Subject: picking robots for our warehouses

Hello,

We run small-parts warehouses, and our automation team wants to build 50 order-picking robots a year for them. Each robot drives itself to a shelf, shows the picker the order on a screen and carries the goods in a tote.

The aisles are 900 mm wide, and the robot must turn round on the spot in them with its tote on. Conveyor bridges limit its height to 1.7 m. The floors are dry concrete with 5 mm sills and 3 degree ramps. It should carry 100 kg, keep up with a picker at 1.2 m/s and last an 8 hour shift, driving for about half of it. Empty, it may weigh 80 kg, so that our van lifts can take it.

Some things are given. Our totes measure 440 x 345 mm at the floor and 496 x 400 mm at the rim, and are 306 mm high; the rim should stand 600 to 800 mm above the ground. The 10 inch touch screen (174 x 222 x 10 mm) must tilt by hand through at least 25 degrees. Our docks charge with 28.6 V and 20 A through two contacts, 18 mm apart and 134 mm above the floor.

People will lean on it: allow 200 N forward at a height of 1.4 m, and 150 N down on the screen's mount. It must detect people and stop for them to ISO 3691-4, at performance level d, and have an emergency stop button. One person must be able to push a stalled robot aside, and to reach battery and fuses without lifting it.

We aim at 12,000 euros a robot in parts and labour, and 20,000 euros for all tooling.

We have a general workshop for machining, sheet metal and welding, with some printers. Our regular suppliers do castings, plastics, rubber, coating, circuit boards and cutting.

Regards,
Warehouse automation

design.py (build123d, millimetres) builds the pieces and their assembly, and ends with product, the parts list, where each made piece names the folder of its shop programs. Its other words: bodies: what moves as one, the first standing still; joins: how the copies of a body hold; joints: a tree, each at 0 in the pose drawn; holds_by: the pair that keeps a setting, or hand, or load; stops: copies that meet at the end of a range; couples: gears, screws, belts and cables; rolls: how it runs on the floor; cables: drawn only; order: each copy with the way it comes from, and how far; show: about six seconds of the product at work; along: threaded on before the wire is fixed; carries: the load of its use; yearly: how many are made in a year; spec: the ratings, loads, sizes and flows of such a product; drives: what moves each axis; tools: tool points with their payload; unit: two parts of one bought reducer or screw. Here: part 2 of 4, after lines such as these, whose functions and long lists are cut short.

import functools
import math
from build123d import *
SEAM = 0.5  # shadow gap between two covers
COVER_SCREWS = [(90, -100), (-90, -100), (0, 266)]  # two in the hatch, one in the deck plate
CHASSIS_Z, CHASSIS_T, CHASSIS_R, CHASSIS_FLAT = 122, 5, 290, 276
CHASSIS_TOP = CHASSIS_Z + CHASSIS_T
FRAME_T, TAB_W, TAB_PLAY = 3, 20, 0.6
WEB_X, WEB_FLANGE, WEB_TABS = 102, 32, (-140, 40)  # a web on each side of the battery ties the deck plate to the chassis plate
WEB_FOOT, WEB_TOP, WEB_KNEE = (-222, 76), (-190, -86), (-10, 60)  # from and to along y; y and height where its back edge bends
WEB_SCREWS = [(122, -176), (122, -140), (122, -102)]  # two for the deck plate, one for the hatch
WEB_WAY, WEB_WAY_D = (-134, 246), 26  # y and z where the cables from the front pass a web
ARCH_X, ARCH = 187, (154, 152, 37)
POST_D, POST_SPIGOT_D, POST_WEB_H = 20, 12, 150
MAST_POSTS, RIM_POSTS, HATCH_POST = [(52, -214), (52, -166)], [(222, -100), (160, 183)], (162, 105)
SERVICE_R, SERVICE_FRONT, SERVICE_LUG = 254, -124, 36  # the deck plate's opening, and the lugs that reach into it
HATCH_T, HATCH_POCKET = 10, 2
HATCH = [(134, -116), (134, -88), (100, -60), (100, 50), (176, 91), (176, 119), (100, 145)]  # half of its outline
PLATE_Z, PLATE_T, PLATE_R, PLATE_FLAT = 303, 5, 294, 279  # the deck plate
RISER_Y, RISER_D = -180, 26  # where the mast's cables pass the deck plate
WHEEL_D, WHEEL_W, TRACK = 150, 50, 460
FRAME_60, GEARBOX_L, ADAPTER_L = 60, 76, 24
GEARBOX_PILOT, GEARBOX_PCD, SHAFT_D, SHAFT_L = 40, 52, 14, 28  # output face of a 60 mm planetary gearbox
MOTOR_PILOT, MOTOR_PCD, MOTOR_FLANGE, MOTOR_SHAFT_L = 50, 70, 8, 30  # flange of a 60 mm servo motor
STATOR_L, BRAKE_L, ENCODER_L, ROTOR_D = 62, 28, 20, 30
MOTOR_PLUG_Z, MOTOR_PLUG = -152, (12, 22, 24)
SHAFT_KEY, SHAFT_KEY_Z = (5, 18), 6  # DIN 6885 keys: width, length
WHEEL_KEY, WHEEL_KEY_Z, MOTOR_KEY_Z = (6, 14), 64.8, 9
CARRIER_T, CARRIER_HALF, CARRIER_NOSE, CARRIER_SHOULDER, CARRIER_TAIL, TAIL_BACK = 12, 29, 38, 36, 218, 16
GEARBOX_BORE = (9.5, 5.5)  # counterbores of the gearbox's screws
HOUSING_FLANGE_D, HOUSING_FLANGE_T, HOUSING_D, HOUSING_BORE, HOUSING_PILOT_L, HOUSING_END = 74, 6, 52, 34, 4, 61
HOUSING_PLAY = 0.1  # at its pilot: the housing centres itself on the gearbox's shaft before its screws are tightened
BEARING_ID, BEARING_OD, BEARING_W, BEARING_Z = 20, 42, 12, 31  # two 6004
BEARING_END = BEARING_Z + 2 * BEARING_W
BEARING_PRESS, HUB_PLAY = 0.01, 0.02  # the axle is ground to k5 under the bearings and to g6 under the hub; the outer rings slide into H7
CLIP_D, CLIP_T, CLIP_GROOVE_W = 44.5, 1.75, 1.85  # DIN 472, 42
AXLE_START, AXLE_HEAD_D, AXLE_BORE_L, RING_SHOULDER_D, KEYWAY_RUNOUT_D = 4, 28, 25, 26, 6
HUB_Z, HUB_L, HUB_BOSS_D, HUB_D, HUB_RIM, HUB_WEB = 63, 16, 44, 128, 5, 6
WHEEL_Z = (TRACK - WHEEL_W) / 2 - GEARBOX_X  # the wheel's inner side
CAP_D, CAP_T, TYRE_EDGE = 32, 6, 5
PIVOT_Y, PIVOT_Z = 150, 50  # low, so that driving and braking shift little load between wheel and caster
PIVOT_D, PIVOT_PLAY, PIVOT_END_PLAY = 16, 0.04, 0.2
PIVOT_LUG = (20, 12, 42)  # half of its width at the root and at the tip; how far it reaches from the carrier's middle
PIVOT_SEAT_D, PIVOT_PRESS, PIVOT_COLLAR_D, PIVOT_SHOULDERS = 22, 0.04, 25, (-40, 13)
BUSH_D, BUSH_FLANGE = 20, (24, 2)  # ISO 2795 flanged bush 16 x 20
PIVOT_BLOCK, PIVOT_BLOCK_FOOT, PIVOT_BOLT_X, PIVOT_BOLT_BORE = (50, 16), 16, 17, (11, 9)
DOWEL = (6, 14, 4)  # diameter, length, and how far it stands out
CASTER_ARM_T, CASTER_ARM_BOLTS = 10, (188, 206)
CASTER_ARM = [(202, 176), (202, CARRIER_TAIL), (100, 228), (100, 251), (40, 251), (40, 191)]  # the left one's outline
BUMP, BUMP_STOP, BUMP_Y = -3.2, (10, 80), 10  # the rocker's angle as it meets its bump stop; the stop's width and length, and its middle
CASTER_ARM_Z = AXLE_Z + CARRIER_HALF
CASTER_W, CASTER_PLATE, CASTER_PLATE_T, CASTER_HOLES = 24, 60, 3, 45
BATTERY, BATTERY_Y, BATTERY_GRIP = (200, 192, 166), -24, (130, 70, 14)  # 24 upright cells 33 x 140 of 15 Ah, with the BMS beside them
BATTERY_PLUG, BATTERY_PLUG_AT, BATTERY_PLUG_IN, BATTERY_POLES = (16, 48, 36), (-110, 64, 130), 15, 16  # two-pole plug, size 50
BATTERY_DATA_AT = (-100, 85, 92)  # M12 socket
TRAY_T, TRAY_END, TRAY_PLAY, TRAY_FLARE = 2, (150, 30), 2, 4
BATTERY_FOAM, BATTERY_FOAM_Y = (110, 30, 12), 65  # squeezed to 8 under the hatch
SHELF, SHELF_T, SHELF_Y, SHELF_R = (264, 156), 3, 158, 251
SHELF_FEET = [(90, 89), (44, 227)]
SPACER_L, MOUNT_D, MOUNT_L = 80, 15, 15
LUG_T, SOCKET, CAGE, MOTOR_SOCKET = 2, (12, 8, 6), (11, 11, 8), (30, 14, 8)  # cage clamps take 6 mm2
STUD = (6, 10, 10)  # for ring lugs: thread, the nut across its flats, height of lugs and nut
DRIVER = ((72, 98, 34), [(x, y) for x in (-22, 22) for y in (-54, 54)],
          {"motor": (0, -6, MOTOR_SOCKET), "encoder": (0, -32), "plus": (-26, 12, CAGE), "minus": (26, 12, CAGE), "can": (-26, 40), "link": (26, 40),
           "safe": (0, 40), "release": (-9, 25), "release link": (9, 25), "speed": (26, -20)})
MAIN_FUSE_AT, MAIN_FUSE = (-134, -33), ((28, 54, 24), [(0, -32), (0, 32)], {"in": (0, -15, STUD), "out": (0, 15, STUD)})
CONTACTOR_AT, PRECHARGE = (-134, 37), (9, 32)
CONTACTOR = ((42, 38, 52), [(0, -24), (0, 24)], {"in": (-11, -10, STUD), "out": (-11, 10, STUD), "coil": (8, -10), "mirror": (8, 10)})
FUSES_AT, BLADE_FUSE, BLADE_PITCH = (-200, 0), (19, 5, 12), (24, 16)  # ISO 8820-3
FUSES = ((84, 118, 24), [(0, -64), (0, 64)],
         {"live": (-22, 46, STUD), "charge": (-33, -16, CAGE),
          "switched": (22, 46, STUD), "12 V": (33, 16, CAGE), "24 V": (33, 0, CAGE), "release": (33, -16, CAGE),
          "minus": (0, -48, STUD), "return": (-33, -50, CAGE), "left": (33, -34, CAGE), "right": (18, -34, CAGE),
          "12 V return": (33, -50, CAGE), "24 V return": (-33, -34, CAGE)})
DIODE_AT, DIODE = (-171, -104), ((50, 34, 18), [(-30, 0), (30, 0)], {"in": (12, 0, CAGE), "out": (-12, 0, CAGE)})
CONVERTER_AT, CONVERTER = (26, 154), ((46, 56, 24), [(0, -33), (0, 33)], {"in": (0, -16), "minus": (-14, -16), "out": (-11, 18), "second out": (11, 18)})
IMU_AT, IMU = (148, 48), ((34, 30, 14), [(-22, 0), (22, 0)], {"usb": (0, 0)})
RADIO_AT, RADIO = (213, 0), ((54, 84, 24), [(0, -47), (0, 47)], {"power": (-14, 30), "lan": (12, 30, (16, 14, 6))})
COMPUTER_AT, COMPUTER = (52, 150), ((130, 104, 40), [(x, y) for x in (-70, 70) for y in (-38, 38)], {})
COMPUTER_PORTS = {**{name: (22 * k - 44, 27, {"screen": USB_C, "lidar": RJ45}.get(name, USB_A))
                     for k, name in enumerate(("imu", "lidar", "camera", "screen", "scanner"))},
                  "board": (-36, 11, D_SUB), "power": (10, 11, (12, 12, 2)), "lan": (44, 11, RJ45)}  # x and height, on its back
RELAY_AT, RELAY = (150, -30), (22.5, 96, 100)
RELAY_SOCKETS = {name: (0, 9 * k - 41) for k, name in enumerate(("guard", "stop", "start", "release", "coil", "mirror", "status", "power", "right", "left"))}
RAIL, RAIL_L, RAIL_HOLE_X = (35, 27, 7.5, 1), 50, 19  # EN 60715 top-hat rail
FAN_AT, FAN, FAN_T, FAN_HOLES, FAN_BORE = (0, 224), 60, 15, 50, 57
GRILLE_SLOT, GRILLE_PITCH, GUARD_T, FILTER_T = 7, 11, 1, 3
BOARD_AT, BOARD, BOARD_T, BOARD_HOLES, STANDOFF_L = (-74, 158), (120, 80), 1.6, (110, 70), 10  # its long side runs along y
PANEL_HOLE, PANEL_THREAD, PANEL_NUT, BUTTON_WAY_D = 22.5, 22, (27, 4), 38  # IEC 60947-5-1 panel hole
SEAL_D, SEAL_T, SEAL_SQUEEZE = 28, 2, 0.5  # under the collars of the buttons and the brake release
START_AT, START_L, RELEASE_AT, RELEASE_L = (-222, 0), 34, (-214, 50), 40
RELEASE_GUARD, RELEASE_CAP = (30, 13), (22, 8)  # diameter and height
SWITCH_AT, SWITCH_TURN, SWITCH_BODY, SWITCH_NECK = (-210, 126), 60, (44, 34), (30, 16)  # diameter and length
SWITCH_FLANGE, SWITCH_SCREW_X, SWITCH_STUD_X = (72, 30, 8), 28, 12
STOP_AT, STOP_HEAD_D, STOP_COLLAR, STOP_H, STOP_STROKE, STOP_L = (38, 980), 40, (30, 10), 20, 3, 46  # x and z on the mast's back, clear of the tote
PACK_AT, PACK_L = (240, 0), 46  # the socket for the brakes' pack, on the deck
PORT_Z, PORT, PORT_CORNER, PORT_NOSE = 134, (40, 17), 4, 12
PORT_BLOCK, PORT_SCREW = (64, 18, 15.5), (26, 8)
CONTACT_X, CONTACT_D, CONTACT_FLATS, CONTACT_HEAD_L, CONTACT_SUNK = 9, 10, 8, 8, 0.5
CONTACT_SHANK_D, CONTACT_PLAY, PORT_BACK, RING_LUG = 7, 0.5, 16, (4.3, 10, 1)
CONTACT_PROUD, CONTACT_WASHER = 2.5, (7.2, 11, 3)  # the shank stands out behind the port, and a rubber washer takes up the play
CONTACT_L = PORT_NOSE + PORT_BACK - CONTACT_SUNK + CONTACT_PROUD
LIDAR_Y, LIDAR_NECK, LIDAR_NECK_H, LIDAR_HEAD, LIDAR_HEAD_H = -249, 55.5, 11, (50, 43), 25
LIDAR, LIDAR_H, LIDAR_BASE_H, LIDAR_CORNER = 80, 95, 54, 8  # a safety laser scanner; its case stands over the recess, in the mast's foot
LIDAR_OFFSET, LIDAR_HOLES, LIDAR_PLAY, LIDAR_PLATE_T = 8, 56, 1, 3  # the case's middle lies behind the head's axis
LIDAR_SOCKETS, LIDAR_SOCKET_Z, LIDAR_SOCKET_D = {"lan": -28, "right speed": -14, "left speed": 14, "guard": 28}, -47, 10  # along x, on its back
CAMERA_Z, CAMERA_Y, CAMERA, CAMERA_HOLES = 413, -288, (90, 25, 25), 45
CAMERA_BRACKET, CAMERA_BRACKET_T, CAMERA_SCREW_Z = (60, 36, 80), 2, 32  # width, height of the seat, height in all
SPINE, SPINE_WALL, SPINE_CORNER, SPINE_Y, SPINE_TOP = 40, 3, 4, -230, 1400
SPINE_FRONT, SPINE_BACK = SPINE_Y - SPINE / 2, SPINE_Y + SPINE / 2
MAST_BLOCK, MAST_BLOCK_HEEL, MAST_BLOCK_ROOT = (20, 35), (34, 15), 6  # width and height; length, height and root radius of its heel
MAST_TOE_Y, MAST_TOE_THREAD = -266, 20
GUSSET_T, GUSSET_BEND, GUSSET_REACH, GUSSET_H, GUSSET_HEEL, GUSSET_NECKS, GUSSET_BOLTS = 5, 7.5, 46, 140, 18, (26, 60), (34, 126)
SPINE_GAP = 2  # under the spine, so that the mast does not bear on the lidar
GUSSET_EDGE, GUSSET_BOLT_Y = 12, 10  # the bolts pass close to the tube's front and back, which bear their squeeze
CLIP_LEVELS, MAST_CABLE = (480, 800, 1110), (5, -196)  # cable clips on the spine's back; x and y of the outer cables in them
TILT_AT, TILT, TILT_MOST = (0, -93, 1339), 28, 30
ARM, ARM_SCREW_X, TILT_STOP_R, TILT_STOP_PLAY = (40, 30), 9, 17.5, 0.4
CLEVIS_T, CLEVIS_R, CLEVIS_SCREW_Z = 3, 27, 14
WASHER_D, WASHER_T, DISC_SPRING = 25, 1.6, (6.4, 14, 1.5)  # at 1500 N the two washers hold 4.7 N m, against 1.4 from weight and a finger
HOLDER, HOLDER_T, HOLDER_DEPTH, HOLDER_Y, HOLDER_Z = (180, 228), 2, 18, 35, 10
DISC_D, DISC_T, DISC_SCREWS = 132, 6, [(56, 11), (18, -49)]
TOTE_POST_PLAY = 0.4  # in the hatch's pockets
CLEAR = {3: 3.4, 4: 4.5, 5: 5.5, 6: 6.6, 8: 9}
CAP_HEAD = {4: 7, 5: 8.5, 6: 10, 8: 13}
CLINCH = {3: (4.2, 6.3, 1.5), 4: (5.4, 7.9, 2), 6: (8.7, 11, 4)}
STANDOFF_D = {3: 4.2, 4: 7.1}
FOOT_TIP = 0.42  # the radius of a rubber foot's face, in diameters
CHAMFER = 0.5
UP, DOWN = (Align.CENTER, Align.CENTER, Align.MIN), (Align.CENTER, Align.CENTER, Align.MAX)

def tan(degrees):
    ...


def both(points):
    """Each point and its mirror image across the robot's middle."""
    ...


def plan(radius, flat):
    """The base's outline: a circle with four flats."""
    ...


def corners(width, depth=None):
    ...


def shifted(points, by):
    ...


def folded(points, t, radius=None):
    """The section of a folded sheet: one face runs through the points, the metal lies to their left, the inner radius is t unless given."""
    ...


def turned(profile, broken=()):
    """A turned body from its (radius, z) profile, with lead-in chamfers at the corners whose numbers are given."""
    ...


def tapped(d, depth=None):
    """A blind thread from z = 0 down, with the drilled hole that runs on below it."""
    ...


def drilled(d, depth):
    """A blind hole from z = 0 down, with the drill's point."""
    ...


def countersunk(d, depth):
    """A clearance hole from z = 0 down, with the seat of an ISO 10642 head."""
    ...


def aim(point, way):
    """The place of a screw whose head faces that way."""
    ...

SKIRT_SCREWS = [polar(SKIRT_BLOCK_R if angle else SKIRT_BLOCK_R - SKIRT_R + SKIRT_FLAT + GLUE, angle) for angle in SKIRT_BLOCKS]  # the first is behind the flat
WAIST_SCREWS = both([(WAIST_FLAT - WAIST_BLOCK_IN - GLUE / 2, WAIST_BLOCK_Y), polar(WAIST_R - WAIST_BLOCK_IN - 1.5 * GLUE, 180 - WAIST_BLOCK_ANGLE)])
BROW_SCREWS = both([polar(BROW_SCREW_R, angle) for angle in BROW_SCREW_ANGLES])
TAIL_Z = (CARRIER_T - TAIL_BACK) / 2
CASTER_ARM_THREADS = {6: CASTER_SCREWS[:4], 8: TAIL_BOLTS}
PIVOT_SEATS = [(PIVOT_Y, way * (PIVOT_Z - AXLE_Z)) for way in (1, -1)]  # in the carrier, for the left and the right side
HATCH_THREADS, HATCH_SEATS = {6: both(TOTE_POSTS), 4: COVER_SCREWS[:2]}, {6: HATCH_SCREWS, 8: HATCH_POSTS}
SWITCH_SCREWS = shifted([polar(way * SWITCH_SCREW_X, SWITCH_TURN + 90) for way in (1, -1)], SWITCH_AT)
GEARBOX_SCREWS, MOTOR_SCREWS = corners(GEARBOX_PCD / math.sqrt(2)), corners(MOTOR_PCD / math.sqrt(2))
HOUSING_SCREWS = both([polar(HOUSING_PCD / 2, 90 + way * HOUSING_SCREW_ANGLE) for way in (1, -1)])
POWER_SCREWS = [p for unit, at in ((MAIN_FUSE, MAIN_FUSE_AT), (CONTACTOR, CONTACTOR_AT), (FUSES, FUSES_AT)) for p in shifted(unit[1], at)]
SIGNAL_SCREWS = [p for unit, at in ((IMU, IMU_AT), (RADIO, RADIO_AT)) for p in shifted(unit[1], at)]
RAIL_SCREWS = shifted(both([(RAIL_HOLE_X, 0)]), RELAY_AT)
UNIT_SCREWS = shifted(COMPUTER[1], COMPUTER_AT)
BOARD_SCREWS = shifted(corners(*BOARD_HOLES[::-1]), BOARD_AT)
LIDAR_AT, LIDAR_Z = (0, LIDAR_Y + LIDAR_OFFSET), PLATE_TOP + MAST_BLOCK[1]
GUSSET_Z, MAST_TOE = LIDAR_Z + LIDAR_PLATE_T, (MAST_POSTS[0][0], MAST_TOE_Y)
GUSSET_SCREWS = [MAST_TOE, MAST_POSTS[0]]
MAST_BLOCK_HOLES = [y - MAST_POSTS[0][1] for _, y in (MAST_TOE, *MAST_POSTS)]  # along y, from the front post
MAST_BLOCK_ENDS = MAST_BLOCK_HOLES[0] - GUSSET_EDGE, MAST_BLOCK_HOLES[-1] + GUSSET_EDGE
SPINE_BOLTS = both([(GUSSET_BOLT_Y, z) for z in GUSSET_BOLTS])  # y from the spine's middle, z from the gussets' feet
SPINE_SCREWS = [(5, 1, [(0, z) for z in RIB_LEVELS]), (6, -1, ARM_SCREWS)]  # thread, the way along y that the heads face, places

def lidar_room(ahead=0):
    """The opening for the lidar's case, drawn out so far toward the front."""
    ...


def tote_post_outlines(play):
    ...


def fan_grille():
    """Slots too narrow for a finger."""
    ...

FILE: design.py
def make_left_web():
    """It stands on the chassis plate at z = 0, and carries the mast's moment to the front caster and the rocker's pivot."""
    height = PLATE_Z - CHASSIS_TOP
    with BuildPart() as web:
        extrude(Plane.XZ * folded([(WEB_X + WEB_FLANGE, height), (WEB_X, height), (WEB_X, -CHASSIS_T)], FRAME_T), CHASSIS_R, both=True)
        with BuildSketch(Plane.YZ):
            Polygon((WEB_FOOT[0], 0), (WEB_FOOT[1], 0), (WEB_FOOT[1], ARCH[2]), WEB_KNEE, (WEB_TOP[1], height - WEB_FLANGE), (WEB_TOP[1], height),
                    (WEB_TOP[0], height), (WEB_TOP[0], height - WEB_FLANGE), align=None)
            with Locations(*[(y, 0) for y in WEB_TABS]):
                Rectangle(TAB_W, 2 * CHASSIS_T)
            with Locations((WEB_WAY[0], WEB_WAY[1] - CHASSIS_TOP)):
                Circle(WEB_WAY_D / 2, mode=Mode.SUBTRACT)
        extrude(amount=CHASSIS_R, mode=Mode.INTERSECT)
        with Locations(*[(x, y, height) for x, y in WEB_SCREWS]):
            Hole(CLINCH[6][0] / 2)
    return web.part


def make_right_web():
    with BuildPart() as web:
        add(mirror(make_left_web(), Plane.YZ, mode=Mode.PRIVATE))
    return web.part


def make_post_web():
    """Welded between two of the mast's posts, so that they stand as one leg."""
    with BuildPart() as web:
        with BuildSketch(Plane.YZ):
            Rectangle(MAST_POSTS[1][1] - MAST_POSTS[0][1] - POST_D, POST_WEB_H, align=(Align.CENTER, Align.MIN))
            Rectangle(TAB_W, 2 * CHASSIS_T)
        extrude(amount=CHASSIS_T / 2, both=True)
    return web.part


def wheel_arch(side, threads):
    """A hood that shuts a drive wheel off from the electrics, with switchgear on its top. Its two corners are welded shut.
    Its outer side is open for the wheel to come off; there its ends follow the skirt, which closes it."""
    (width, length, height), relief = ARCH, 2 * FRAME_T + SEAM
    inner, outer, foot = relief - width / 2, width / 2, CHASSIS_FLAT - ARCH_X
    wall = [(0, height), (-side * width / 2, height), (-side * width / 2, 0)]
    with BuildPart() as arch:
        extrude(Plane.YZ * folded([(length / 2, 0), (length / 2, height), (-length / 2, height), (-length / 2, 0)], FRAME_T), foot, both=True)
        with BuildSketch(Plane.XZ):
            Polygon(*[(side * x, z) for x, z in ((inner, 0), (foot, 0), (outer, height - relief), (outer, height), (inner, height))][::side], align=None)
        extrude(amount=length, both=True, mode=Mode.INTERSECT)
        extrude(Plane.XZ * folded(wall[::side], FRAME_T), length / 2 - relief, both=True)
        with Locations(*[(x - side * ARCH_X, y, height) for x, y in threads]):
            Hole(2)
    return arch.part


def make_left_arch():
    return wheel_arch(1, SIGNAL_SCREWS + RAIL_SCREWS)


def make_right_arch():
    return wheel_arch(-1, POWER_SCREWS)


def make_battery_tray():
    """Its flared ends lead the battery in from above, between the frame's webs."""
    end, (width, height) = BATTERY[1] / 2 + TRAY_PLAY + TRAY_T / 2, TRAY_END
    with BuildPart() as tray:
        extrude(Plane.YZ * folded([(-end - TRAY_FLARE, height), (-end, 0), (end, 0), (end + TRAY_FLARE, height)], TRAY_T), width / 2, both=True)
    return tray.part


def make_frame_post():
    length, spigot = PLATE_Z - CHASSIS_TOP, POST_SPIGOT_D / 2
    with BuildPart() as post:
        add(turned([(0, -CHASSIS_T), (spigot, -CHASSIS_T), (spigot, 0), (POST_D / 2, 0), (POST_D / 2, length), (0, length)], (1, 4)))
        with Locations((0, 0, length)):
            add(tapped(8), mode=Mode.SUBTRACT)
    return post.part


def service_opening():
    """With the deck cover and the hatch off, battery, switchgear and electronics lie open under it."""
    with BuildSketch() as opening:
        Circle(SERVICE_R)
        split(bisect_by=Plane.XZ.offset(-SERVICE_FRONT), keep=Keep.BOTTOM)
        with Locations(PACK_AT):
            Circle(BUTTON_WAY_D / 2)
        with Locations(*both(RIM_POSTS)):
            Circle(SERVICE_LUG / 2, mode=Mode.SUBTRACT)
        with Locations(Location(SWITCH_AT, SWITCH_TURN)):
            RectangleRounded(SWITCH_FLANGE[0] + 4, SWITCH_BODY[0] + 4, 10, mode=Mode.SUBTRACT)
    return opening.sketch


def make_deck_plate():
    with BuildPart() as plate:
        with BuildSketch():
            add(plan(PLATE_R, PLATE_FLAT))
            add(service_opening(), mode=Mode.SUBTRACT)
            add(lidar_room(ahead=LIDAR), mode=Mode.SUBTRACT)
            for d, points in ((CLEAR[8], both(MAST_POSTS + RIM_POSTS)), (CLEAR[6], both(WEB_SCREWS[:2])),
                              (CLEAR[5], WAIST_SCREWS + BROW_SCREWS + SWITCH_SCREWS), (SWITCH_NECK[0] + 1, [SWITCH_AT]),
                              (STANDOFF_D[4], COVER_SCREWS[2:]), (RISER_D, [(0, RISER_Y)])):
                with Locations(*points):
                    Circle(d / 2, mode=Mode.SUBTRACT)
        extrude(amount=PLATE_T)
    return plate.part


def hatch_blank():
    with BuildPart() as blank:
        with BuildSketch() as outline:
            Polygon(*HATCH, *[(-x, y) for x, y in HATCH[::-1]], align=None)
            fillet(outline.vertices(), 8)
        extrude(amount=HATCH_T)
    return blank.part


def make_deck_hatch():
    """It bridges the battery under the deck cover and holds it down. The tote's posts stand in its pockets."""
    with BuildPart() as hatch:
        add(hatch_blank())
        extrude(Plane.XY.offset(HATCH_T) * tote_post_outlines(TOTE_POST_PLAY), -HATCH_POCKET, mode=Mode.SUBTRACT)
        for d, points in HATCH_THREADS.items():
            with Locations(*points):
                Hole(d / 2)
        for d, points in HATCH_SEATS.items():
            with Locations(*[(x, y, HATCH_T) for x, y in points]):
                add(countersunk(d, HATCH_T), mode=Mode.SUBTRACT)
    return hatch.part


def make_caster_plate():
    with BuildPart() as plate:
        with BuildSketch():
            RectangleRounded(CASTER_PLATE, CASTER_PLATE, 6)
            with Locations(*corners(CASTER_HOLES)):
                Circle(CLEAR[6] / 2, mode=Mode.SUBTRACT)
        extrude(amount=-CASTER_PLATE_T)
        add(turned([(0, -CASTER_PLATE_T), (0, -21), (10, -21), (10, -18.05), (6, -18.05), (6, -9), (22, -9), (23, -CASTER_PLATE_T)]))  # upper race and kingpin
    return plate.part


def make_caster_fork(d, trail, height):
    axle, gap = (trail, d / 2 - height), CASTER_W / 2 + 0.5
    with BuildPart() as fork:
        add(turned([(6.05, -18), (21, -18), (23, -15), (23, -9.05), (6.05, -9.05)]))
        with BuildSketch(Plane.YZ.offset(gap), Plane.YZ.offset(-gap - 2.5)):
            Polygon((-14, -16), (axle[0] - 8, axle[1] - 4), (axle[0] + 9, axle[1]), (14, -16), align=None)
            with Locations(axle):
                Circle(9.5)
        extrude(amount=2.5, dir=(1, 0, 0))
        with Locations(aim((0, *axle), (1, 0, 0))):
            Cylinder(4, 2 * gap + 8)
    return fork.part


def make_caster_wheel(d):
    with BuildPart() as wheel:
        Cylinder(d / 2, CASTER_W)
        fillet(wheel.edges().filter_by(GeomType.CIRCLE), 5)
        with BuildSketch(Plane.XY.offset(CASTER_W / 2), Plane.YX.offset(CASTER_W / 2)):
            Circle(d / 2 - 13)
            Circle(11, mode=Mode.SUBTRACT)
        extrude(amount=-4, mode=Mode.SUBTRACT)
        Hole(4.05)
    return wheel.part


# Drive units
def key_seat(key, start, shaft_d):
    """The seat of a parallel key on top of a shaft, from the round end at z = start."""
    width, length = key
    with BuildPart() as seat:
        with BuildSketch(Plane.ZX.offset(shaft_d / 2 - 0.6 * width)):
            with Locations((start + length / 2, 0)):
                SlotOverall(length, width)
        extrude(amount=width)
    return seat.part


def keyway_top(key, shaft_d):
    """How far a DIN 6885 keyway in a hub reaches from the axis."""
    return shaft_d / 2 + 0.4 * key[0] + 0.3


def make_shaft_key():
    return key_seat(SHAFT_KEY, SHAFT_KEY_Z, SHAFT_D)


def make_wheel_key():
    with BuildPart() as key:  # one end round, one square
        add(key_seat((WHEEL_KEY[0], 2 * WHEEL_KEY[1]), WHEEL_KEY_Z, BEARING_ID))
        split(bisect_by=Plane.XY.offset(WHEEL_KEY_Z + WHEEL_KEY[1]), keep=Keep.BOTTOM)
    return key.part

def make_gearbox_case():
    with BuildPart() as case:
        add(turned([(0, ADAPTER_L - GEARBOX_L), (FRAME_60 / 2, ADAPTER_L - GEARBOX_L), (FRAME_60 / 2, 0), (GEARBOX_PILOT / 2 - 0.01, 0),
                    (GEARBOX_PILOT / 2 - 0.01, 3), (0, 3)], (4,)))
        with BuildSketch(Plane.XY.offset(-GEARBOX_L)):
            RectangleRounded(FRAME_60, FRAME_60, 4)
        extrude(amount=ADAPTER_L)
        add(turned([(0, -GEARBOX_L), (MOTOR_PILOT / 2, -GEARBOX_L), (MOTOR_PILOT / 2, 4 - GEARBOX_L), (12.05, 4 - GEARBOX_L), (12.05, -36), (22.05, -36),
                    (22.05, -21.95), (8.55, -21.95), (8.55, 3), (0, 3)]), mode=Mode.SUBTRACT)
        with Locations(*GEARBOX_SCREWS):
            Cylinder(2.5, 12, align=DOWN, mode=Mode.SUBTRACT)
        with Locations(*[(x, y, -GEARBOX_L) for x, y in MOTOR_SCREWS]):
            Cylinder(2.5, 12, align=UP, mode=Mode.SUBTRACT)
    return case.part


def make_gearbox_input():
    with BuildPart() as sun:
        add(turned([(0, MOTOR_SHAFT_L - GEARBOX_L), (SHAFT_D / 2, MOTOR_SHAFT_L - GEARBOX_L), (SHAFT_D / 2, 6 - GEARBOX_L), (12, 6 - GEARBOX_L), (12, -36.5),
                    (0, -36.5)]))
        with Locations((0, 0, 6 - GEARBOX_L)):
            Box(SHAFT_KEY[0], keyway_top(SHAFT_KEY, SHAFT_D), MOTOR_SHAFT_L - 6, align=(Align.CENTER, Align.MIN, Align.MIN), mode=Mode.SUBTRACT)
    return sun.part


def make_gearbox_output():
    with BuildPart() as shaft:
        add(turned([(0, -35.95), (22, -35.95), (22, -22), (8.5, -22), (8.5, AXLE_START - 0.5), (SHAFT_D / 2 - 0.01, AXLE_START - 0.5),
                    (SHAFT_D / 2 - 0.01, SHAFT_L), (0, SHAFT_L)], (6,)))
        add(make_shaft_key(), mode=Mode.SUBTRACT)
    return shaft.part


def motor_section():
    """The motor's square case, with a way for the driver at each corner."""
    with BuildSketch() as section:
        Rectangle(FRAME_60, FRAME_60)
        with Locations(*corners(FRAME_60)):
            RectangleRounded(21, 21, 5, mode=Mode.SUBTRACT)
    return section.sketch


def make_motor_stator():
    with BuildPart() as stator:
        extrude(motor_section(), -STATOR_L)
        with BuildSketch():
            RectangleRounded(FRAME_60, FRAME_60, 4)
            with Locations(*MOTOR_SCREWS):
                Circle(CLEAR[5] / 2, mode=Mode.SUBTRACT)
        extrude(amount=-MOTOR_FLANGE)
        Cylinder(MOTOR_PILOT / 2 - 0.01, 3, align=UP)
        with Locations((0, 0, -STATOR_L / 2)):
            Cylinder(ROTOR_D / 2 + 0.5, STATOR_L - 19.9, mode=Mode.SUBTRACT)
        Hole(SHAFT_D / 2 + 0.05)
    return stator.part


def make_motor_rotor():
    with BuildPart() as rotor:
        add(turned([(0, -STATOR_L - BRAKE_L - 4), (SHAFT_D / 2, -STATOR_L - BRAKE_L - 4), (SHAFT_D / 2, MOTOR_SHAFT_L), (0, MOTOR_SHAFT_L)], (2,)))
        with Locations((0, 0, -STATOR_L / 2)):
            Cylinder(ROTOR_D / 2, STATOR_L - 20)
        add(key_seat(SHAFT_KEY, MOTOR_KEY_Z, SHAFT_D), mode=Mode.SUBTRACT)
    return rotor.part


def make_motor_brake():
    with BuildPart() as brake:
        extrude(Plane.XY.offset(-STATOR_L) * motor_section(), -BRAKE_L)
        Hole(SHAFT_D / 2 + 0.5)
        with Locations(((FRAME_60 + MOTOR_PLUG[0]) / 2, 0, MOTOR_PLUG_Z + GEARBOX_L)):
            Box(*MOTOR_PLUG)
    return brake.part


def make_motor_encoder():
    with BuildPart() as encoder:
        extrude(Plane.XY.offset(-STATOR_L - BRAKE_L) * motor_section(), -ENCODER_L)
        with Locations((0, 0, -STATOR_L - BRAKE_L)):
            Cylinder(SHAFT_D / 2 + 1, 5, align=DOWN, mode=Mode.SUBTRACT)
    return encoder.part


def carrier_outline():
    root, tip, reach = PIVOT_LUG
    half = [(CARRIER_TAIL, CARRIER_HALF), (PIVOT_Y + root, CARRIER_HALF), (PIVOT_Y + tip, reach), (PIVOT_Y - tip, reach), (PIVOT_Y - root, CARRIER_HALF),
            (-CARRIER_NOSE, CARRIER_HALF)]
    with BuildSketch() as outline:
        Polygon(*half, *[(x, -y) for x, y in half[::-1]], align=None)
        fillet(outline.vertices().sort_by(Axis.X)[2:-2], 9)
        ends = outline.vertices().group_by(Axis.X)
        fillet(ends[0] + ends[-1], 4)
    return outline.sketch


def make_drive_carrier():
    """The rocker's beam: a plate for gearbox and bearing housing, and a thick tail for the pivot and the caster's arm.
    Turned over, it fits the other side; the pin goes into the lower seat."""
    with BuildPart() as carrier:
        extrude(Plane.XY.offset(-TAIL_BACK) * carrier_outline(), TAIL_BACK + CARRIER_T)
        with Locations((CARRIER_SHOULDER, 0)):
            Box(CARRIER_TAIL, 4 * CARRIER_HALF, TAIL_BACK, align=(Align.MAX, Align.CENTER, Align.MAX), mode=Mode.SUBTRACT)
        Hole(GEARBOX_PILOT / 2)
        with Locations(*PIVOT_SEATS):
            Hole(PIVOT_SEAT_D / 2)
        chamfer([e for e in carrier.edges().filter_by(GeomType.CIRCLE) if e.radius in (GEARBOX_PILOT / 2, PIVOT_SEAT_D / 2)], CHAMFER)
        with Locations(*[(x, y, CARRIER_T) for x, y in GEARBOX_SCREWS]):
            CounterBoreHole(CLEAR[5] / 2, GEARBOX_BORE[0] / 2, GEARBOX_BORE[1])
        with Locations(*HOUSING_SCREWS):
            Hole(2.5)
        with Locations(*[aim((x, 0, TAIL_Z), (0, 1, 0)) for x in CASTER_ARM_BOLTS]):
            Hole(CLEAR[8] / 2)
    return carrier.part


def make_pivot_pin(stock=0):
    """Pressed into the carrier up to its collar, with a journal at each end. With stock, as it comes off the lathe before grinding."""
    journal, seat, collar = (PIVOT_D - PIVOT_PLAY) / 2 + stock, (PIVOT_SEAT_D + PIVOT_PRESS) / 2 + stock, PIVOT_COLLAR_D / 2
    (inner, outer), length = PIVOT_SHOULDERS, PIVOT_BLOCK[1] + BUSH_FLANGE[1]
    with BuildPart() as pin:
        add(turned([(0, inner - length), (journal, inner - length), (journal, inner), (collar, inner), (collar, -TAIL_BACK), (seat, -TAIL_BACK),
                    (seat, outer), (journal, outer), (journal, outer + length), (0, outer + length)], (1, 6, 8)))
    return pin.part


def make_pivot_bush():
    (flange, t), length = BUSH_FLANGE, PIVOT_BLOCK[1] - BUSH_FLANGE[1]
    with BuildPart() as bush:
        add(turned([(PIVOT_D / 2, -t), (flange / 2, -t), (flange / 2, 0), (BUSH_D / 2, 0), (BUSH_D / 2, length), (PIVOT_D / 2, length)], (0, 4)))
    return bush.part


def make_pivot_block():
    """The pivot is its z axis, and its y points up to the chassis plate."""
    (width, thick), top = PIVOT_BLOCK, CHASSIS_Z - PIVOT_Z
    with BuildPart() as block:
        with Locations((0, top)):
            Box(width, top + PIVOT_BLOCK_FOOT, thick, align=(Align.CENTER, Align.MAX, Align.MIN))
        Hole(BUSH_D / 2)
        chamfer(block.edges().filter_by(GeomType.CIRCLE).sort_by(Axis.Z)[0], CHAMFER)
        with Locations(aim((0, top, thick / 2), (0, 1, 0))):
            Cylinder(DOWEL[0] / 2, DOWEL[1] - DOWEL[2], align=DOWN, mode=Mode.SUBTRACT)
            add(drilled(DOWEL[0] - 0.2, DOWEL[1]), mode=Mode.SUBTRACT)
        with Locations(*[aim((x, -PIVOT_BLOCK_FOOT, thick / 2), (0, -1, 0)) for x in (PIVOT_BOLT_X, -PIVOT_BOLT_X)]):
            CounterBoreHole(CLEAR[6] / 2, PIVOT_BOLT_BORE[0] / 2, PIVOT_BOLT_BORE[1])
    return block.part


def make_dowel():
    d, length, _ = DOWEL
    with BuildPart() as dowel:
        add(turned([(0, 0), (d / 2, 0), (d / 2, length), (0, length)], (1, 2)))
    return dowel.part


def make_caster_arm():
    """Flat, so that it is turned over for the right side."""
    with BuildPart() as arm:
        with BuildSketch() as outline:
            Polygon(*CASTER_ARM, align=None)
            fillet(outline.vertices(), 5)
            for d, points in CASTER_ARM_THREADS.items():
                with Locations(*points):
                    Circle(d / 2, mode=Mode.SUBTRACT)
        extrude(amount=CASTER_ARM_T)
    return arm.part


def make_bump_stop():
    """A wedge of polyurethane, 90 Shore A, under the chassis plate at z = 0. The carrier meets all of its face at once."""
    with BuildPart() as stop:
        Box(*BUMP_STOP, CHASSIS_Z - CASTER_ARM_Z, align=DOWN)
        rocker = Plane(Location((0, PIVOT_Y - BUMP_Y, PIVOT_Z - CHASSIS_Z), (BUMP, 0, 0)))
        split(bisect_by=rocker.offset(CASTER_ARM_Z - PIVOT_Z))
    return stop.part


def rocker_swing(face_z, stop, at):
    """How far a rocker turns until its face at that height meets a rubber stop."""
    reach, rise = abs(at[1] - PIVOT_Y) + FOOT_TIP * stop[0], CHASSIS_Z - stop[1] - PIVOT_Z
    return round(math.degrees(math.acos((face_z - PIVOT_Z) / math.hypot(reach, rise)) - math.atan2(reach, rise)), 2)


def ring(inside, outside, length):
    with BuildPart() as body:
        Cylinder(outside / 2, length, align=UP)
        Hole(inside / 2)
    return body.part


def make_bearing_housing():
    start, flange, pilot, seat = CARRIER_T - HOUSING_PILOT_L, CARRIER_T + HOUSING_FLANGE_T, (GEARBOX_PILOT - HOUSING_PLAY) / 2, BEARING_OD / 2
    with BuildPart() as housing:
        add(turned([(HOUSING_BORE / 2, start), (pilot, start), (pilot, CARRIER_T), (HOUSING_FLANGE_D / 2, CARRIER_T), (HOUSING_FLANGE_D / 2, flange),
                    (HOUSING_D / 2, flange),
                    (HOUSING_D / 2, HOUSING_END), (seat, HOUSING_END), (seat, BEARING_Z), (HOUSING_BORE / 2, BEARING_Z)], (1, 4, 6, 7)))
        with Locations((0, 0, BEARING_END)):
            Cylinder(CLIP_D / 2, CLIP_GROOVE_W, align=UP, mode=Mode.SUBTRACT)
        with Locations(*HOUSING_SCREWS):
            Hole(CLEAR[5] / 2)
    return housing.part


def make_bearing_inner_ring():
    return ring(BEARING_ID, 27, BEARING_W)


def make_bearing_outer_ring():
    return ring(27.5, BEARING_OD, BEARING_W)


def make_circlip():
    with BuildPart() as clip:
        add(ring(BEARING_OD - 5, CLIP_D, CLIP_T))
        with Locations((0, BEARING_OD / 2)):
            Box(12, 20, 10, mode=Mode.SUBTRACT)
    return clip.part


def make_axle(stock=0):
    """With stock, as it comes off the lathe before grinding."""
    head, end, floor = AXLE_HEAD_D / 2, HUB_Z + HUB_L - 1, AXLE_START + AXLE_BORE_L
    seat, stub = (BEARING_ID + BEARING_PRESS) / 2 + stock, (BEARING_ID - HUB_PLAY) / 2 + stock
    with BuildPart() as axle:
        add(turned([(0, floor + SHAFT_D / 2 * tan(31)), (SHAFT_D / 2, floor), (SHAFT_D / 2, AXLE_START), (head, AXLE_START), (head, BEARING_Z - 1.5),
                    (RING_SHOULDER_D / 2, BEARING_Z - 0.5),
                    (RING_SHOULDER_D / 2, BEARING_Z), (seat, BEARING_Z), (seat, BEARING_END), (stub, BEARING_END + 1), (stub, end), (0, end)], (2, 3, 10)))
        with Locations((0, 0, AXLE_START)):
            Box(SHAFT_KEY[0], keyway_top(SHAFT_KEY, SHAFT_D), SHAFT_KEY_Z + SHAFT_KEY[1] - AXLE_START, align=(Align.CENTER, Align.MIN, Align.MIN),
                mode=Mode.SUBTRACT)
        with Locations(aim((0, 0, SHAFT_KEY_Z + SHAFT_KEY[1]), (0, 1, 0))):  # the keyway runs out into this hole
            Cylinder(KEYWAY_RUNOUT_D / 2, AXLE_HEAD_D, align=UP, mode=Mode.SUBTRACT)
        add(key_seat((WHEEL_KEY[0], 2 * WHEEL_KEY[1]), WHEEL_KEY_Z, BEARING_ID), mode=Mode.SUBTRACT)
        with Locations((0, 0, end)):
            add(tapped(6), mode=Mode.SUBTRACT)
    return axle.part


def make_axle_spacer():
    with BuildPart() as spacer:
        add(turned([(BEARING_ID / 2 + 0.1, BEARING_END), (RING_SHOULDER_D / 2, BEARING_END), (RING_SHOULDER_D / 2, HUB_Z),
                    (BEARING_ID / 2 + 0.1, HUB_Z)], (0,)))
    return spacer.part


def make_wheel_hub():
    """Dished over the bearing housing, so that the tyre stands under the bearings."""
    rim, bore, web, outside = HUB_D / 2, BEARING_ID / 2, HUB_Z + HUB_WEB, WHEEL_Z + WHEEL_W
    with BuildPart() as hub:
        add(turned([(bore, HUB_Z), (rim - HUB_RIM, HUB_Z), (rim - HUB_RIM, WHEEL_Z), (rim, WHEEL_Z), (rim, outside), (rim - HUB_RIM, web),
                    (HUB_BOSS_D / 2 + 4, web),
                    (HUB_BOSS_D / 2, web + 4), (HUB_BOSS_D / 2, HUB_Z + HUB_L), (bore, HUB_Z + HUB_L)], (0, 2, 8)))
        with Locations((0, 0, HUB_Z)):
            Box(WHEEL_KEY[0], keyway_top(WHEEL_KEY, BEARING_ID), HUB_L, align=(Align.CENTER, Align.MIN, Align.MIN), mode=Mode.SUBTRACT)
    return hub.part


def make_tyre():
    with BuildPart() as tyre:
        with Locations((0, 0, WHEEL_Z)):
            add(ring(HUB_D, WHEEL_D, WHEEL_W))
        fillet([e for e in tyre.edges().filter_by(GeomType.CIRCLE) if e.radius > HUB_D / 2 + 1], TYRE_EDGE)
    return tyre.part


def make_axle_cap():
    with BuildPart() as cap:
        add(turned([(0, 0), (CAP_D / 2, 0), (CAP_D / 2, CAP_T), (0, CAP_T)], (2,)))
        with Locations((0, 0, CAP_T)):
            add(countersunk(6, CAP_T), mode=Mode.SUBTRACT)
    return cap.part


# Electrics
def make_battery():
    """A pack with a carrying strap in a shallow well, and with its power and data sockets on the right."""
    width, length, height = BATTERY_PLUG
    with BuildPart() as battery:
        Box(*BATTERY, align=UP)
        fillet(battery.edges(), 4)
        with Locations((0, 0, BATTERY[2])):
            Box(*BATTERY_GRIP, align=DOWN, mode=Mode.SUBTRACT)
            Box(BATTERY_GRIP[0], 20, 2, align=DOWN)
        with Locations(BATTERY_PLUG_AT):
            with Locations((0, -BATTERY_PLUG_IN, 0)):
                Box(width + 4, length - 8, height + 4, align=(Align.CENTER, Align.MIN, Align.CENTER))
            add(make_battery_plug(), mode=Mode.SUBTRACT)
        with Locations(aim(BATTERY_DATA_AT, (-1, 0, 0))):
            Cylinder(6, SOCKET[2], align=UP)
    return battery.part


def make_battery_plug():
    """Its nose is at y = 0."""
    with BuildPart() as plug:
        Box(*BATTERY_PLUG, align=(Align.CENTER, Align.MAX, Align.CENTER))
        chamfer(plug.edges().filter_by(Axis.Y).group_by(Axis.Z)[-1], 4)  # so that it goes in one way only
        with Locations(*[aim((0, -BATTERY_PLUG_IN / 2, way * (BATTERY_PLUG[2] / 2 - 2.5)), (1, 0, 0)) for way in (1, -1)]):
            Cylinder(3, 6)  # round detents, which let go at a hand's pull
    return plug.part


def make_battery_foam():
    with BuildPart() as foam:
        with BuildSketch():
            RectangleRounded(*BATTERY_FOAM[:2], 3)
        extrude(amount=-BATTERY_FOAM[2])
    return foam.part


def make_electronics_plate():
    with BuildPart() as plate:
        with BuildSketch():
            with Locations((0, SHELF_Y)):
                RectangleRounded(*SHELF, 5)
            Circle(SHELF_R, mode=Mode.INTERSECT)
            for d, points in ((CLEAR[5], both(SHELF_FEET)), (CLINCH[4][0], UNIT_SCREWS), (STANDOFF_D[3], BOARD_SCREWS)):
                with Locations(*points):
                    Circle(d / 2, mode=Mode.SUBTRACT)
        extrude(amount=SHELF_T)
    return plate.part


def make_plate_spacer():
    with BuildPart() as spacer:
        with BuildSketch():
            RegularPolygon(5, 6, major_radius=False)
        extrude(amount=SPACER_L)
        Cylinder(2.5, 6, align=DOWN)
        with Locations((0, 0, SPACER_L)):
            Cylinder(2.5, 12, align=DOWN, mode=Mode.SUBTRACT)
    return spacer.part


def make_rubber_mount():
    with BuildPart() as mount:
        Cylinder(MOUNT_D / 2, MOUNT_L, align=UP)
        Cylinder(2.5, 8, align=DOWN)
        with Locations((0, 0, MOUNT_L)):
            Cylinder(2.5, 7, align=DOWN, mode=Mode.SUBTRACT)
    return mount.part


def terminal(kind=SOCKET):
    """A stud with its nut, or the shroud of a keyed socket or a cage clamp, standing on z = 0."""
    with BuildPart() as body:
        if kind == STUD:
            with BuildSketch():
                RegularPolygon(STUD[1] / 2, 6, major_radius=False)
            extrude(amount=STUD[2])
            Cylinder(STUD[0] / 2, STUD[2] + 3, align=UP)
        else:
            Box(*kind, align=UP)
            with Locations((0, 0, kind[2])):
                Box(kind[0] - 2, kind[1] - 2, 1, align=DOWN, mode=Mode.SUBTRACT)
    return body.part


def cased(unit):
    """A bought unit: its case, its screw lugs and its terminals."""
    size, holes, terminals = unit
    with BuildPart() as case:
        with BuildSketch():
            RectangleRounded(size[0], size[1], 3)
        extrude(amount=size[2])
        with BuildSketch():
            with Locations(*holes):
                RectangleRounded(12, 12, 2)
                Circle(CLEAR[4] / 2, mode=Mode.SUBTRACT)
        extrude(amount=LUG_T)
        for x, y, *kind in terminals.values():
            with Locations((x, y, size[2])):
                add(terminal(*kind))
    return case.part


def make_servo_driver():
    return cased(DRIVER)


def make_main_fuse():
    """The fuse link lies between two studs on an insulating base."""
    with BuildPart() as holder:
        add(cased(MAIN_FUSE))
        with Locations((0, 0, MAIN_FUSE[0][2])):
            Box(12, 16, 7, align=UP)
    return holder.part


def make_contactor():
    """The precharge resistor lies on its side, across the two studs."""
    with BuildPart() as contactor:
        add(cased(CONTACTOR))
        with Locations(aim((-CONTACTOR[0][0] / 2, 0, CONTACTOR[0][2] - PRECHARGE[0]), (0, 1, 0))):
            Cylinder(PRECHARGE[0] / 2, PRECHARGE[1])
    return contactor.part


def make_fuse_block():
    with BuildPart() as block:
        add(cased(FUSES))
        with Locations((0, 0, FUSES[0][2])), GridLocations(*BLADE_PITCH, 2, 3):
            Box(*BLADE_FUSE, align=UP)
    return block.part


def make_charge_diode():
    return cased(DIODE)


def make_converter():
    return cased(CONVERTER)


def make_inertial_sensor():
    return cased(IMU)


def make_radio():
    return cased(RADIO)


def make_computer():
    """Its sockets face the robot's back, with 80 of room for the plugs and their leads."""
    (width, depth, height), fins = COMPUTER[0], 14
    with BuildPart() as computer:
        add(cased(COMPUTER))
        with Locations((0, 0, height)), GridLocations(width / (fins + 1), 0, fins, 1):
            Box(5, depth, 6, align=DOWN, mode=Mode.SUBTRACT)
        for x, z, kind in COMPUTER_PORTS.values():
            with Locations(Location((x, depth / 2, z), (-90, 0, 0))):
                add(terminal(kind))
    return computer.part


def make_device_rail():
    width, web, height, t = RAIL
    with BuildPart() as rail:
        extrude(Plane.YZ * folded([(-width / 2, height - t), (-web / 2, height - t), (-web / 2, 0), (web / 2, 0), (web / 2, height - t),
                                   (width / 2, height - t)], t), RAIL_L / 2, both=True)
        with Locations(*both([(RAIL_HOLE_X, 0)])):
            Hole(CLEAR[4] / 2)
    return rail.part


def make_safety_relay():
    width, _, height, t = RAIL
    with BuildPart() as relay:
        with Locations((0, 0, height)):
            Box(*RELAY, align=UP)
        with BuildSketch(Plane.YZ):  # the claws that snap under the rail's lips
            Polygon((width / 2, height), (width / 2, height - t), (width / 2 - 0.6, height - t), (width / 2 + 0.4, height - 4), (width / 2 + 1.6, height - 4),
                    (width / 2 + 1.6, height), align=None)
            mirror(about=Plane.YZ)
        extrude(amount=RELAY[0] / 2, both=True)
        with Locations(*[(x, y, height + RELAY[2]) for x, y in RELAY_SOCKETS.values()]):
            add(terminal())
    return relay.part


def make_fan():
    with BuildPart() as fan:
        with BuildSketch():
            RectangleRounded(FAN, FAN, 4)
            Circle(FAN_BORE / 2, mode=Mode.SUBTRACT)
            Circle(13)
            with Locations(*corners(FAN_HOLES)):
                Circle(CLEAR[4] / 2, mode=Mode.SUBTRACT)
        extrude(amount=FAN_T)
        with PolarLocations(20, 4):
            Box(19, 3, 2, align=UP)
        with Locations((0, 0, 9)), PolarLocations(19, 7):
            Box(16, 13, 1, rotation=(40, 0, 0))
    return fan.part


def make_fan_guard():
    with BuildPart() as guard:
        with BuildSketch():
            RectangleRounded(FAN, FAN, 4)
            add(fan_grille(), mode=Mode.SUBTRACT)
            with Locations(*corners(FAN_HOLES)):
                Circle(CLEAR[4] / 2, mode=Mode.SUBTRACT)
        extrude(amount=GUARD_T)
    return guard.part


def make_air_filter():
    """It clings under the chassis plate and is pulled off by hand."""
    with BuildPart() as frame:
        with BuildSketch():
            RectangleRounded(FAN + 6, FAN + 6, 4)
            with GridLocations(10, 10, 6, 6):
                Rectangle(9, 9, mode=Mode.SUBTRACT)
        extrude(amount=-FILTER_T)
    return frame.part


def make_controller_board():
    with BuildPart() as board:
        with BuildSketch():
            Rectangle(*BOARD)
            with Locations(*corners(*BOARD_HOLES)):
                Circle(1.6, mode=Mode.SUBTRACT)
        extrude(amount=BOARD_T)
    return board.part


def contact_head(play=0):
    """Its flats keep a contact from turning."""
    with BuildSketch() as head:
        Circle((CONTACT_D + play) / 2)
        Rectangle(2 * CONTACT_D, CONTACT_FLATS + play, mode=Mode.INTERSECT)
    return head.sketch


def make_charge_port():
    """Stands on the chassis plate's front edge; its nose reaches through the skirt."""
    with BuildPart() as port:
        with Locations((0, PORT_BACK, 0)):
            Box(*PORT_BLOCK, align=(Align.CENTER, Align.MAX, Align.MIN))
        with BuildSketch(Plane.XZ.offset(SEAM)):
            with Locations((0, PORT_Z - CHASSIS_TOP)):
                RectangleRounded(*PORT, PORT_CORNER)
        extrude(amount=PORT_NOSE - SEAM)
        seats = both([(CONTACT_X, PORT_Z - CHASSIS_TOP)])
        with BuildSketch(Plane.XZ.offset(PORT_NOSE)):
            with Locations(*seats):
                add(contact_head(CONTACT_PLAY))
        extrude(amount=-CONTACT_HEAD_L - CONTACT_SUNK, mode=Mode.SUBTRACT)
        with Locations(*[aim((x, 0, z), (0, 1, 0)) for x, z in seats]):
            Hole((CONTACT_SHANK_D + CONTACT_PLAY) / 2)
        with Locations(*both([PORT_SCREW])):
            Hole(CLEAR[4] / 2)
        with Locations((0, SKIRT_SCREWS[0][1] + CHASSIS_FLAT)):  # room for the tip of a skirt screw
            Cylinder(3.5, 2, align=UP, mode=Mode.SUBTRACT)
    return port.part


def make_charge_contact():
    """Its face is at z = 0. The shank stands out behind the port, so that the cable's lug is screwed metal on metal."""
    head, shank = CONTACT_D / 2, CONTACT_SHANK_D / 2
    with BuildPart() as contact:
        add(turned([(0, -CONTACT_L), (shank, -CONTACT_L), (shank, -CONTACT_HEAD_L), (head, -CONTACT_HEAD_L), (head, 0), (0, 0)], (1, 4)))
        Box(2 * CONTACT_D, CONTACT_FLATS, 2 * CONTACT_L, mode=Mode.INTERSECT)
        with Locations(aim((0, 0, -CONTACT_L), (0, 0, -1))):
            add(tapped(4), mode=Mode.SUBTRACT)
    return contact.part


def make_contact_washer():
    return ring(*CONTACT_WASHER)


def make_ring_lug():
    return ring(*RING_LUG)


def make_stop_switch():
    collar, height = STOP_COLLAR[0] / 2, STOP_COLLAR[1]
    with BuildPart() as switch:
        add(turned([(0, -STOP_L), (PANEL_THREAD / 2, -STOP_L), (PANEL_THREAD / 2, 0), (collar, 0), (collar, height), (8.05, height), (8.05, -12),
                    (0, -12)], (1,)))
    return switch.part


def make_stop_mushroom():
    head, under = STOP_HEAD_D / 2, STOP_COLLAR[1] + STOP_STROKE
    with BuildPart() as mushroom:
        with BuildSketch(Plane.XZ):
            with BuildLine():
                Polyline((0, STOP_H), (0, -8), (8, -8), (8, under), (head - 2, under), (head, under + 2), (head, under + 4))
                TangentArc((0, STOP_H), (head, under + 4), tangent=(1, 0))
            make_face()
        revolve()
    return mushroom.part


def make_start_button():
    with BuildPart() as button:
        add(turned([(0, -START_L), (PANEL_THREAD / 2, -START_L), (PANEL_THREAD / 2, 0), (SEAL_D / 2, 0), (SEAL_D / 2, 5), (9, 5), (9, 8), (0, 8)], (1, 4, 6)))
    return button.part


def make_pack_socket():
    """With a flat battery, a pack is plugged in here to free the brakes."""
    with BuildPart() as socket:
        add(turned([(0, -PACK_L), (PANEL_THREAD / 2, -PACK_L), (PANEL_THREAD / 2, 0), (SEAL_D / 2, 0), (SEAL_D / 2, 4), (8, 4), (8, -12), (0, -12)], (1, 4)))
    return socket.part


def make_brake_release():
    """It springs back when let go, and lies sunk in its guard, so that only a finger presses it."""
    (guard, height), (cap, top) = RELEASE_GUARD, RELEASE_CAP
    with BuildPart() as button:
        add(turned([(0, -RELEASE_L), (PANEL_THREAD / 2, -RELEASE_L), (PANEL_THREAD / 2, 0), (guard / 2, 0), (guard / 2, height), (guard / 2 - 2, height),
                    (guard / 2 - 2, top - 3), (cap / 2, top - 3), (cap / 2, top), (0, top)], (1, 4, 8)))
    return button.part


def make_main_switch():
    """Its flange lies under the deck plate at z = 0. The deck cover lifts off over its knob."""
    with BuildPart() as switch:
        with BuildSketch():
            SlotOverall(*SWITCH_FLANGE[:2])
            with Locations(*both([(SWITCH_SCREW_X, 0)])):
                Circle(2.5, mode=Mode.SUBTRACT)
        extrude(amount=-SWITCH_FLANGE[2])
        Cylinder(SWITCH_BODY[0] / 2, SWITCH_BODY[1], align=DOWN)
        Cylinder(SWITCH_NECK[0] / 2, SWITCH_NECK[1], align=UP)
        with Locations((0, 0, SWITCH_NECK[1])):
            Box(8, SWITCH_NECK[0] - 2, 14, align=UP)
        with Locations(*[aim((x, 0, -SWITCH_BODY[1]), (0, 0, -1)) for x in (SWITCH_STUD_X, -SWITCH_STUD_X)]):
            add(terminal(STUD))
    return switch.part


def make_panel_seal():
    return ring(PANEL_THREAD + 0.2, SEAL_D, SEAL_T)


def make_panel_nut():
    with BuildPart() as nut:
        with BuildSketch():
            RegularPolygon(PANEL_NUT[0] / 2, 6, major_radius=False)
            Circle(PANEL_THREAD / 2, mode=Mode.SUBTRACT)
        extrude(amount=-PANEL_NUT[1])
    return nut.part

def make_lidar():
    """It hangs head down from the middle of its base at z = 0. Only its neck and head reach into the recess."""
    with BuildPart() as head:
        with BuildSketch(Plane.XZ) as profile:
            Polygon((0, 0), (0, -LIDAR_H), (LIDAR_HEAD[1] / 2, -LIDAR_H), (LIDAR_HEAD[0] / 2, LIDAR_HEAD_H - LIDAR_H), (LIDAR_HEAD[0] / 2, 0), align=None)
            fillet(profile.vertices().group_by(Axis.Y)[0].sort_by(Axis.X)[-1], 4)
        revolve()
        with BuildSketch():
            RectangleRounded(LIDAR_NECK, LIDAR_NECK, LIDAR_CORNER)
        extrude(amount=-LIDAR_BASE_H - LIDAR_NECK_H)
    with BuildPart() as lidar:
        with BuildSketch():
            RectangleRounded(LIDAR, LIDAR, LIDAR_CORNER)
        extrude(amount=-LIDAR_BASE_H)
        with Locations((0, -LIDAR_OFFSET)):
            add(head.part)
        with Locations(*corners(LIDAR_HOLES)):
            Cylinder(1.5, 7, align=DOWN, mode=Mode.SUBTRACT)
        with Locations(*[aim((x, LIDAR / 2, LIDAR_SOCKET_Z), (0, 1, 0)) for x in LIDAR_SOCKETS.values()]):
            Cylinder(LIDAR_SOCKET_D / 2, 1, align=DOWN, mode=Mode.SUBTRACT)
    return lidar.part


def make_lidar_plate():
    """It spans the two mast blocks, clamped under the gussets' feet, and the lidar hangs from its middle."""
    with BuildPart() as plate:
        with BuildSketch():
            RectangleRounded(SPINE + 2 * GUSSET_REACH, LIDAR, 2)
            with Locations(*shifted(both(GUSSET_SCREWS), (0, -LIDAR_AT[1]))):
                Circle(CLEAR[8] / 2, mode=Mode.SUBTRACT)
        extrude(amount=-LIDAR_PLATE_T)
        with Locations(*corners(LIDAR_HOLES)):
            add(countersunk(3, LIDAR_PLATE_T), mode=Mode.SUBTRACT)
    return plate.part


# Mast
def make_mast_block():
    """One stands on each side of the lidar, over two posts of the frame, and carries a gusset. Its low heel lies under the mast's back."""
    (width, height), (heel, low), (front, back), (toe, *posts) = MAST_BLOCK, MAST_BLOCK_HEEL, MAST_BLOCK_ENDS, MAST_BLOCK_HOLES
    with BuildPart() as block:
        with BuildSketch(Plane.YZ) as side:
            Polygon((front, 0), (back, 0), (back, low), (back - heel, low), (back - heel, height), (front, height), align=None)
            fillet(side.vertices().sort_by_distance((back - heel, low))[0], MAST_BLOCK_ROOT)
        extrude(amount=width / 2, both=True)
        with Locations(*[(0, y) for y in posts]):
            Hole(CLEAR[8] / 2)
        with Locations((0, toe, height)):
            add(tapped(8, MAST_TOE_THREAD), mode=Mode.SUBTRACT)
    return block.part


def make_spine():
    with BuildPart() as spine:
        with BuildSketch(Plane.XY.offset(SPINE_GAP)):
            RectangleRounded(SPINE, SPINE, SPINE_CORNER)
            RectangleRounded(SPINE - 2 * SPINE_WALL, SPINE - 2 * SPINE_WALL, SPINE_CORNER - SPINE_WALL, mode=Mode.SUBTRACT)
        extrude(amount=SPINE_TOP - GUSSET_Z - SPINE_GAP)
        with Locations(*[aim((0, y, z), (1, 0, 0)) for y, z in SPINE_BOLTS]):
            Hole(CLEAR[6] / 2)
        for d, way, points in SPINE_SCREWS:  # each head goes in through a wider hole in the other wall
            with Locations(*[aim((x, 0, z - GUSSET_Z), (0, way, 0)) for x, z in points]):
                Hole(CLEAR[d] / 2)
                Cylinder(CAP_HEAD[d] / 2 + 0.5, SPINE, align=UP, mode=Mode.SUBTRACT)
        with Locations(*[aim((0, 0, CAMERA_Z + way * CAMERA_SCREW_Z - GUSSET_Z), (0, -1, 0)) for way in (1, -1)]):
            Cylinder(1.5, SPINE, align=UP, mode=Mode.SUBTRACT)
    return spine.part


def make_left_gusset():
    """Its upright lies on the spine at x = 0. Its foot points to +x; one screw holds it to the mast block, the other runs on into a post of the frame."""
    screws = shifted(GUSSET_SCREWS, (-SPINE / 2, -SPINE_Y))
    front, back = screws[0][1] - GUSSET_EDGE, screws[1][1] + GUSSET_EDGE
    with BuildPart() as gusset:
        extrude(Plane.XZ * folded([(0, GUSSET_H), (0, 0), (GUSSET_REACH, 0)], GUSSET_T, GUSSET_BEND), -front, both=True)
        with BuildSketch(Plane.YZ):
            Polygon((front, 0), (back, 0), (back, GUSSET_HEEL), (SPINE / 2, GUSSET_NECKS[1]), (SPINE / 2, GUSSET_H), (-SPINE / 2, GUSSET_H),
                    (-SPINE / 2, GUSSET_NECKS[0]), (front, GUSSET_HEEL), align=None)
        extrude(amount=GUSSET_REACH, mode=Mode.INTERSECT)
        with Locations(*[aim((0, y, z), (1, 0, 0)) for y, z in SPINE_BOLTS]):
            Hole(CLEAR[6] / 2)
        with Locations(*screws):
            Hole(CLEAR[8] / 2)
    return gusset.part


def make_right_gusset():
    with BuildPart() as gusset:
        add(mirror(make_left_gusset(), Plane.YZ, mode=Mode.PRIVATE))
    return gusset.part


@functools.cache
def make_grommet(hole, panel):
    """Its groove takes a panel whose outer face is at z = 0."""
    bore, groove, lip = hole / 2 - 3, hole / 2, hole / 2 + 1
    with BuildPart() as grommet:
        add(turned([(bore, -panel - 2), (groove, -panel - 2), (lip, -panel), (groove, -panel), (groove, 0), (lip + 2, 0), (lip + 1, 2), (bore, 2)]))
    return grommet.part


def make_cable_clip():
    """Its foot lies on the spine at y = 0; its tie goes round the mast's cables."""
    x, y = MAST_CABLE[0], MAST_CABLE[1] - SPINE_BACK
    with BuildPart() as clip:
        Box(25, 2, 25, align=(Align.CENTER, Align.MIN, Align.CENTER))
        with BuildSketch():
            Rectangle(6, y, align=(Align.CENTER, Align.MIN))
            with Locations((0, y)):
                SlotCenterToCenter(2 * x, 7)
                SlotCenterToCenter(2 * x, 4.2, mode=Mode.SUBTRACT)
        extrude(amount=2.5, both=True)
    return clip.part


def make_camera_bracket():
    """Its feet lie on the spine at y = 0."""
    width, seat, height = CAMERA_BRACKET
    out = CAMERA_Y + CAMERA[2] + CAMERA_BRACKET_T - SPINE_FRONT
    with BuildPart() as bracket:
        extrude(Plane.YZ * folded([(0, -height / 2), (0, -seat / 2), (out, -seat / 2), (out, seat / 2), (0, seat / 2), (0, height / 2)], CAMERA_BRACKET_T),
                width / 2, both=True)
        with Locations(*[aim((x, 0, z), (0, 1, 0)) for x, z in (*both([(CAMERA_HOLES / 2, 0)]), (0, CAMERA_SCREW_Z), (0, -CAMERA_SCREW_Z))]):
            Hole(CLEAR[3] / 2)
    return bracket.part


def make_camera():
    """Its face is at z = 0."""
    with BuildPart() as camera:
        with BuildSketch():
            SlotOverall(*CAMERA[:2])
        extrude(amount=-CAMERA[2])
        add(make_camera_glass(lenses=False), mode=Mode.SUBTRACT)
        with Locations(*both([(CAMERA_HOLES / 2, 0, -CAMERA[2])])):
            Cylinder(1.5, 6, align=UP, mode=Mode.SUBTRACT)
    return camera.part


def make_camera_glass(lenses=True):
    with BuildPart() as glass:
        with BuildSketch():
            SlotOverall(CAMERA[0] - 5, CAMERA[1] - 5)
        extrude(amount=-3)
        for x, d in ((-32, 9), (-11, 11), (3, 6), (18, 11), (32, 8)) if lenses else ():
            with Locations((x, 0)):
                Cylinder(d / 2, 2, align=DOWN, mode=Mode.SUBTRACT)
    return glass.part


def make_screen_arm():
    """The hinge's axis is its x axis."""
    width, height = ARM
    root = SPINE_BACK - TILT_AT[1]
    with BuildPart() as arm:
        with BuildSketch(Plane.YZ):
            with Locations((root, 0)):
                Rectangle(-root, height, align=(Align.MIN, Align.CENTER))
            Circle(height / 2)
            Circle(CLEAR[6] / 2, mode=Mode.SUBTRACT)
        extrude(amount=width / 2, both=True)
        with Locations(*[aim((side * width / 2, -TILT_STOP_R, 0), (side, 0, 0)) for side in (1, -1)]):
            add(tapped(5), mode=Mode.SUBTRACT)
        with Locations(*[aim((x, root, 0), (0, -1, 0)) for x in (ARM_SCREW_X, -ARM_SCREW_X)]):
            add(tapped(6), mode=Mode.SUBTRACT)
    return arm.part


def make_tilt_clevis():
    """Its cheeks are squeezed onto the arm; their slots end the tilt at the heads of two screws in the arm."""
    half, base = ARM[0] / 2 + WASHER_T + CLEVIS_T, HOLDER_Y - DISC_T
    with BuildPart() as clevis:
        extrude(folded([(half, -CLEVIS_R), (half, base), (-half, base), (-half, -CLEVIS_R)], CLEVIS_T), CLEVIS_R, dir=(0, 0, 1), both=True)
        with BuildSketch(Plane.YZ):
            Rectangle(base, 2 * CLEVIS_R, align=(Align.MIN, Align.CENTER))
            Circle(CLEVIS_R)
            Circle(CLEAR[6] / 2 - 0.2, mode=Mode.SUBTRACT)
            SlotArc(Edge.make_circle(TILT_STOP_R, start_angle=180 - TILT_MOST, end_angle=180), CAP_HEAD[5] + TILT_STOP_PLAY, mode=Mode.SUBTRACT)
        extrude(amount=half, both=True, mode=Mode.INTERSECT)
        with Locations(*[aim((0, base, z), (0, 1, 0)) for z in (CLEVIS_SCREW_Z, -CLEVIS_SCREW_Z)]):
            Hole(CLEAR[5] / 2)
    return clevis.part
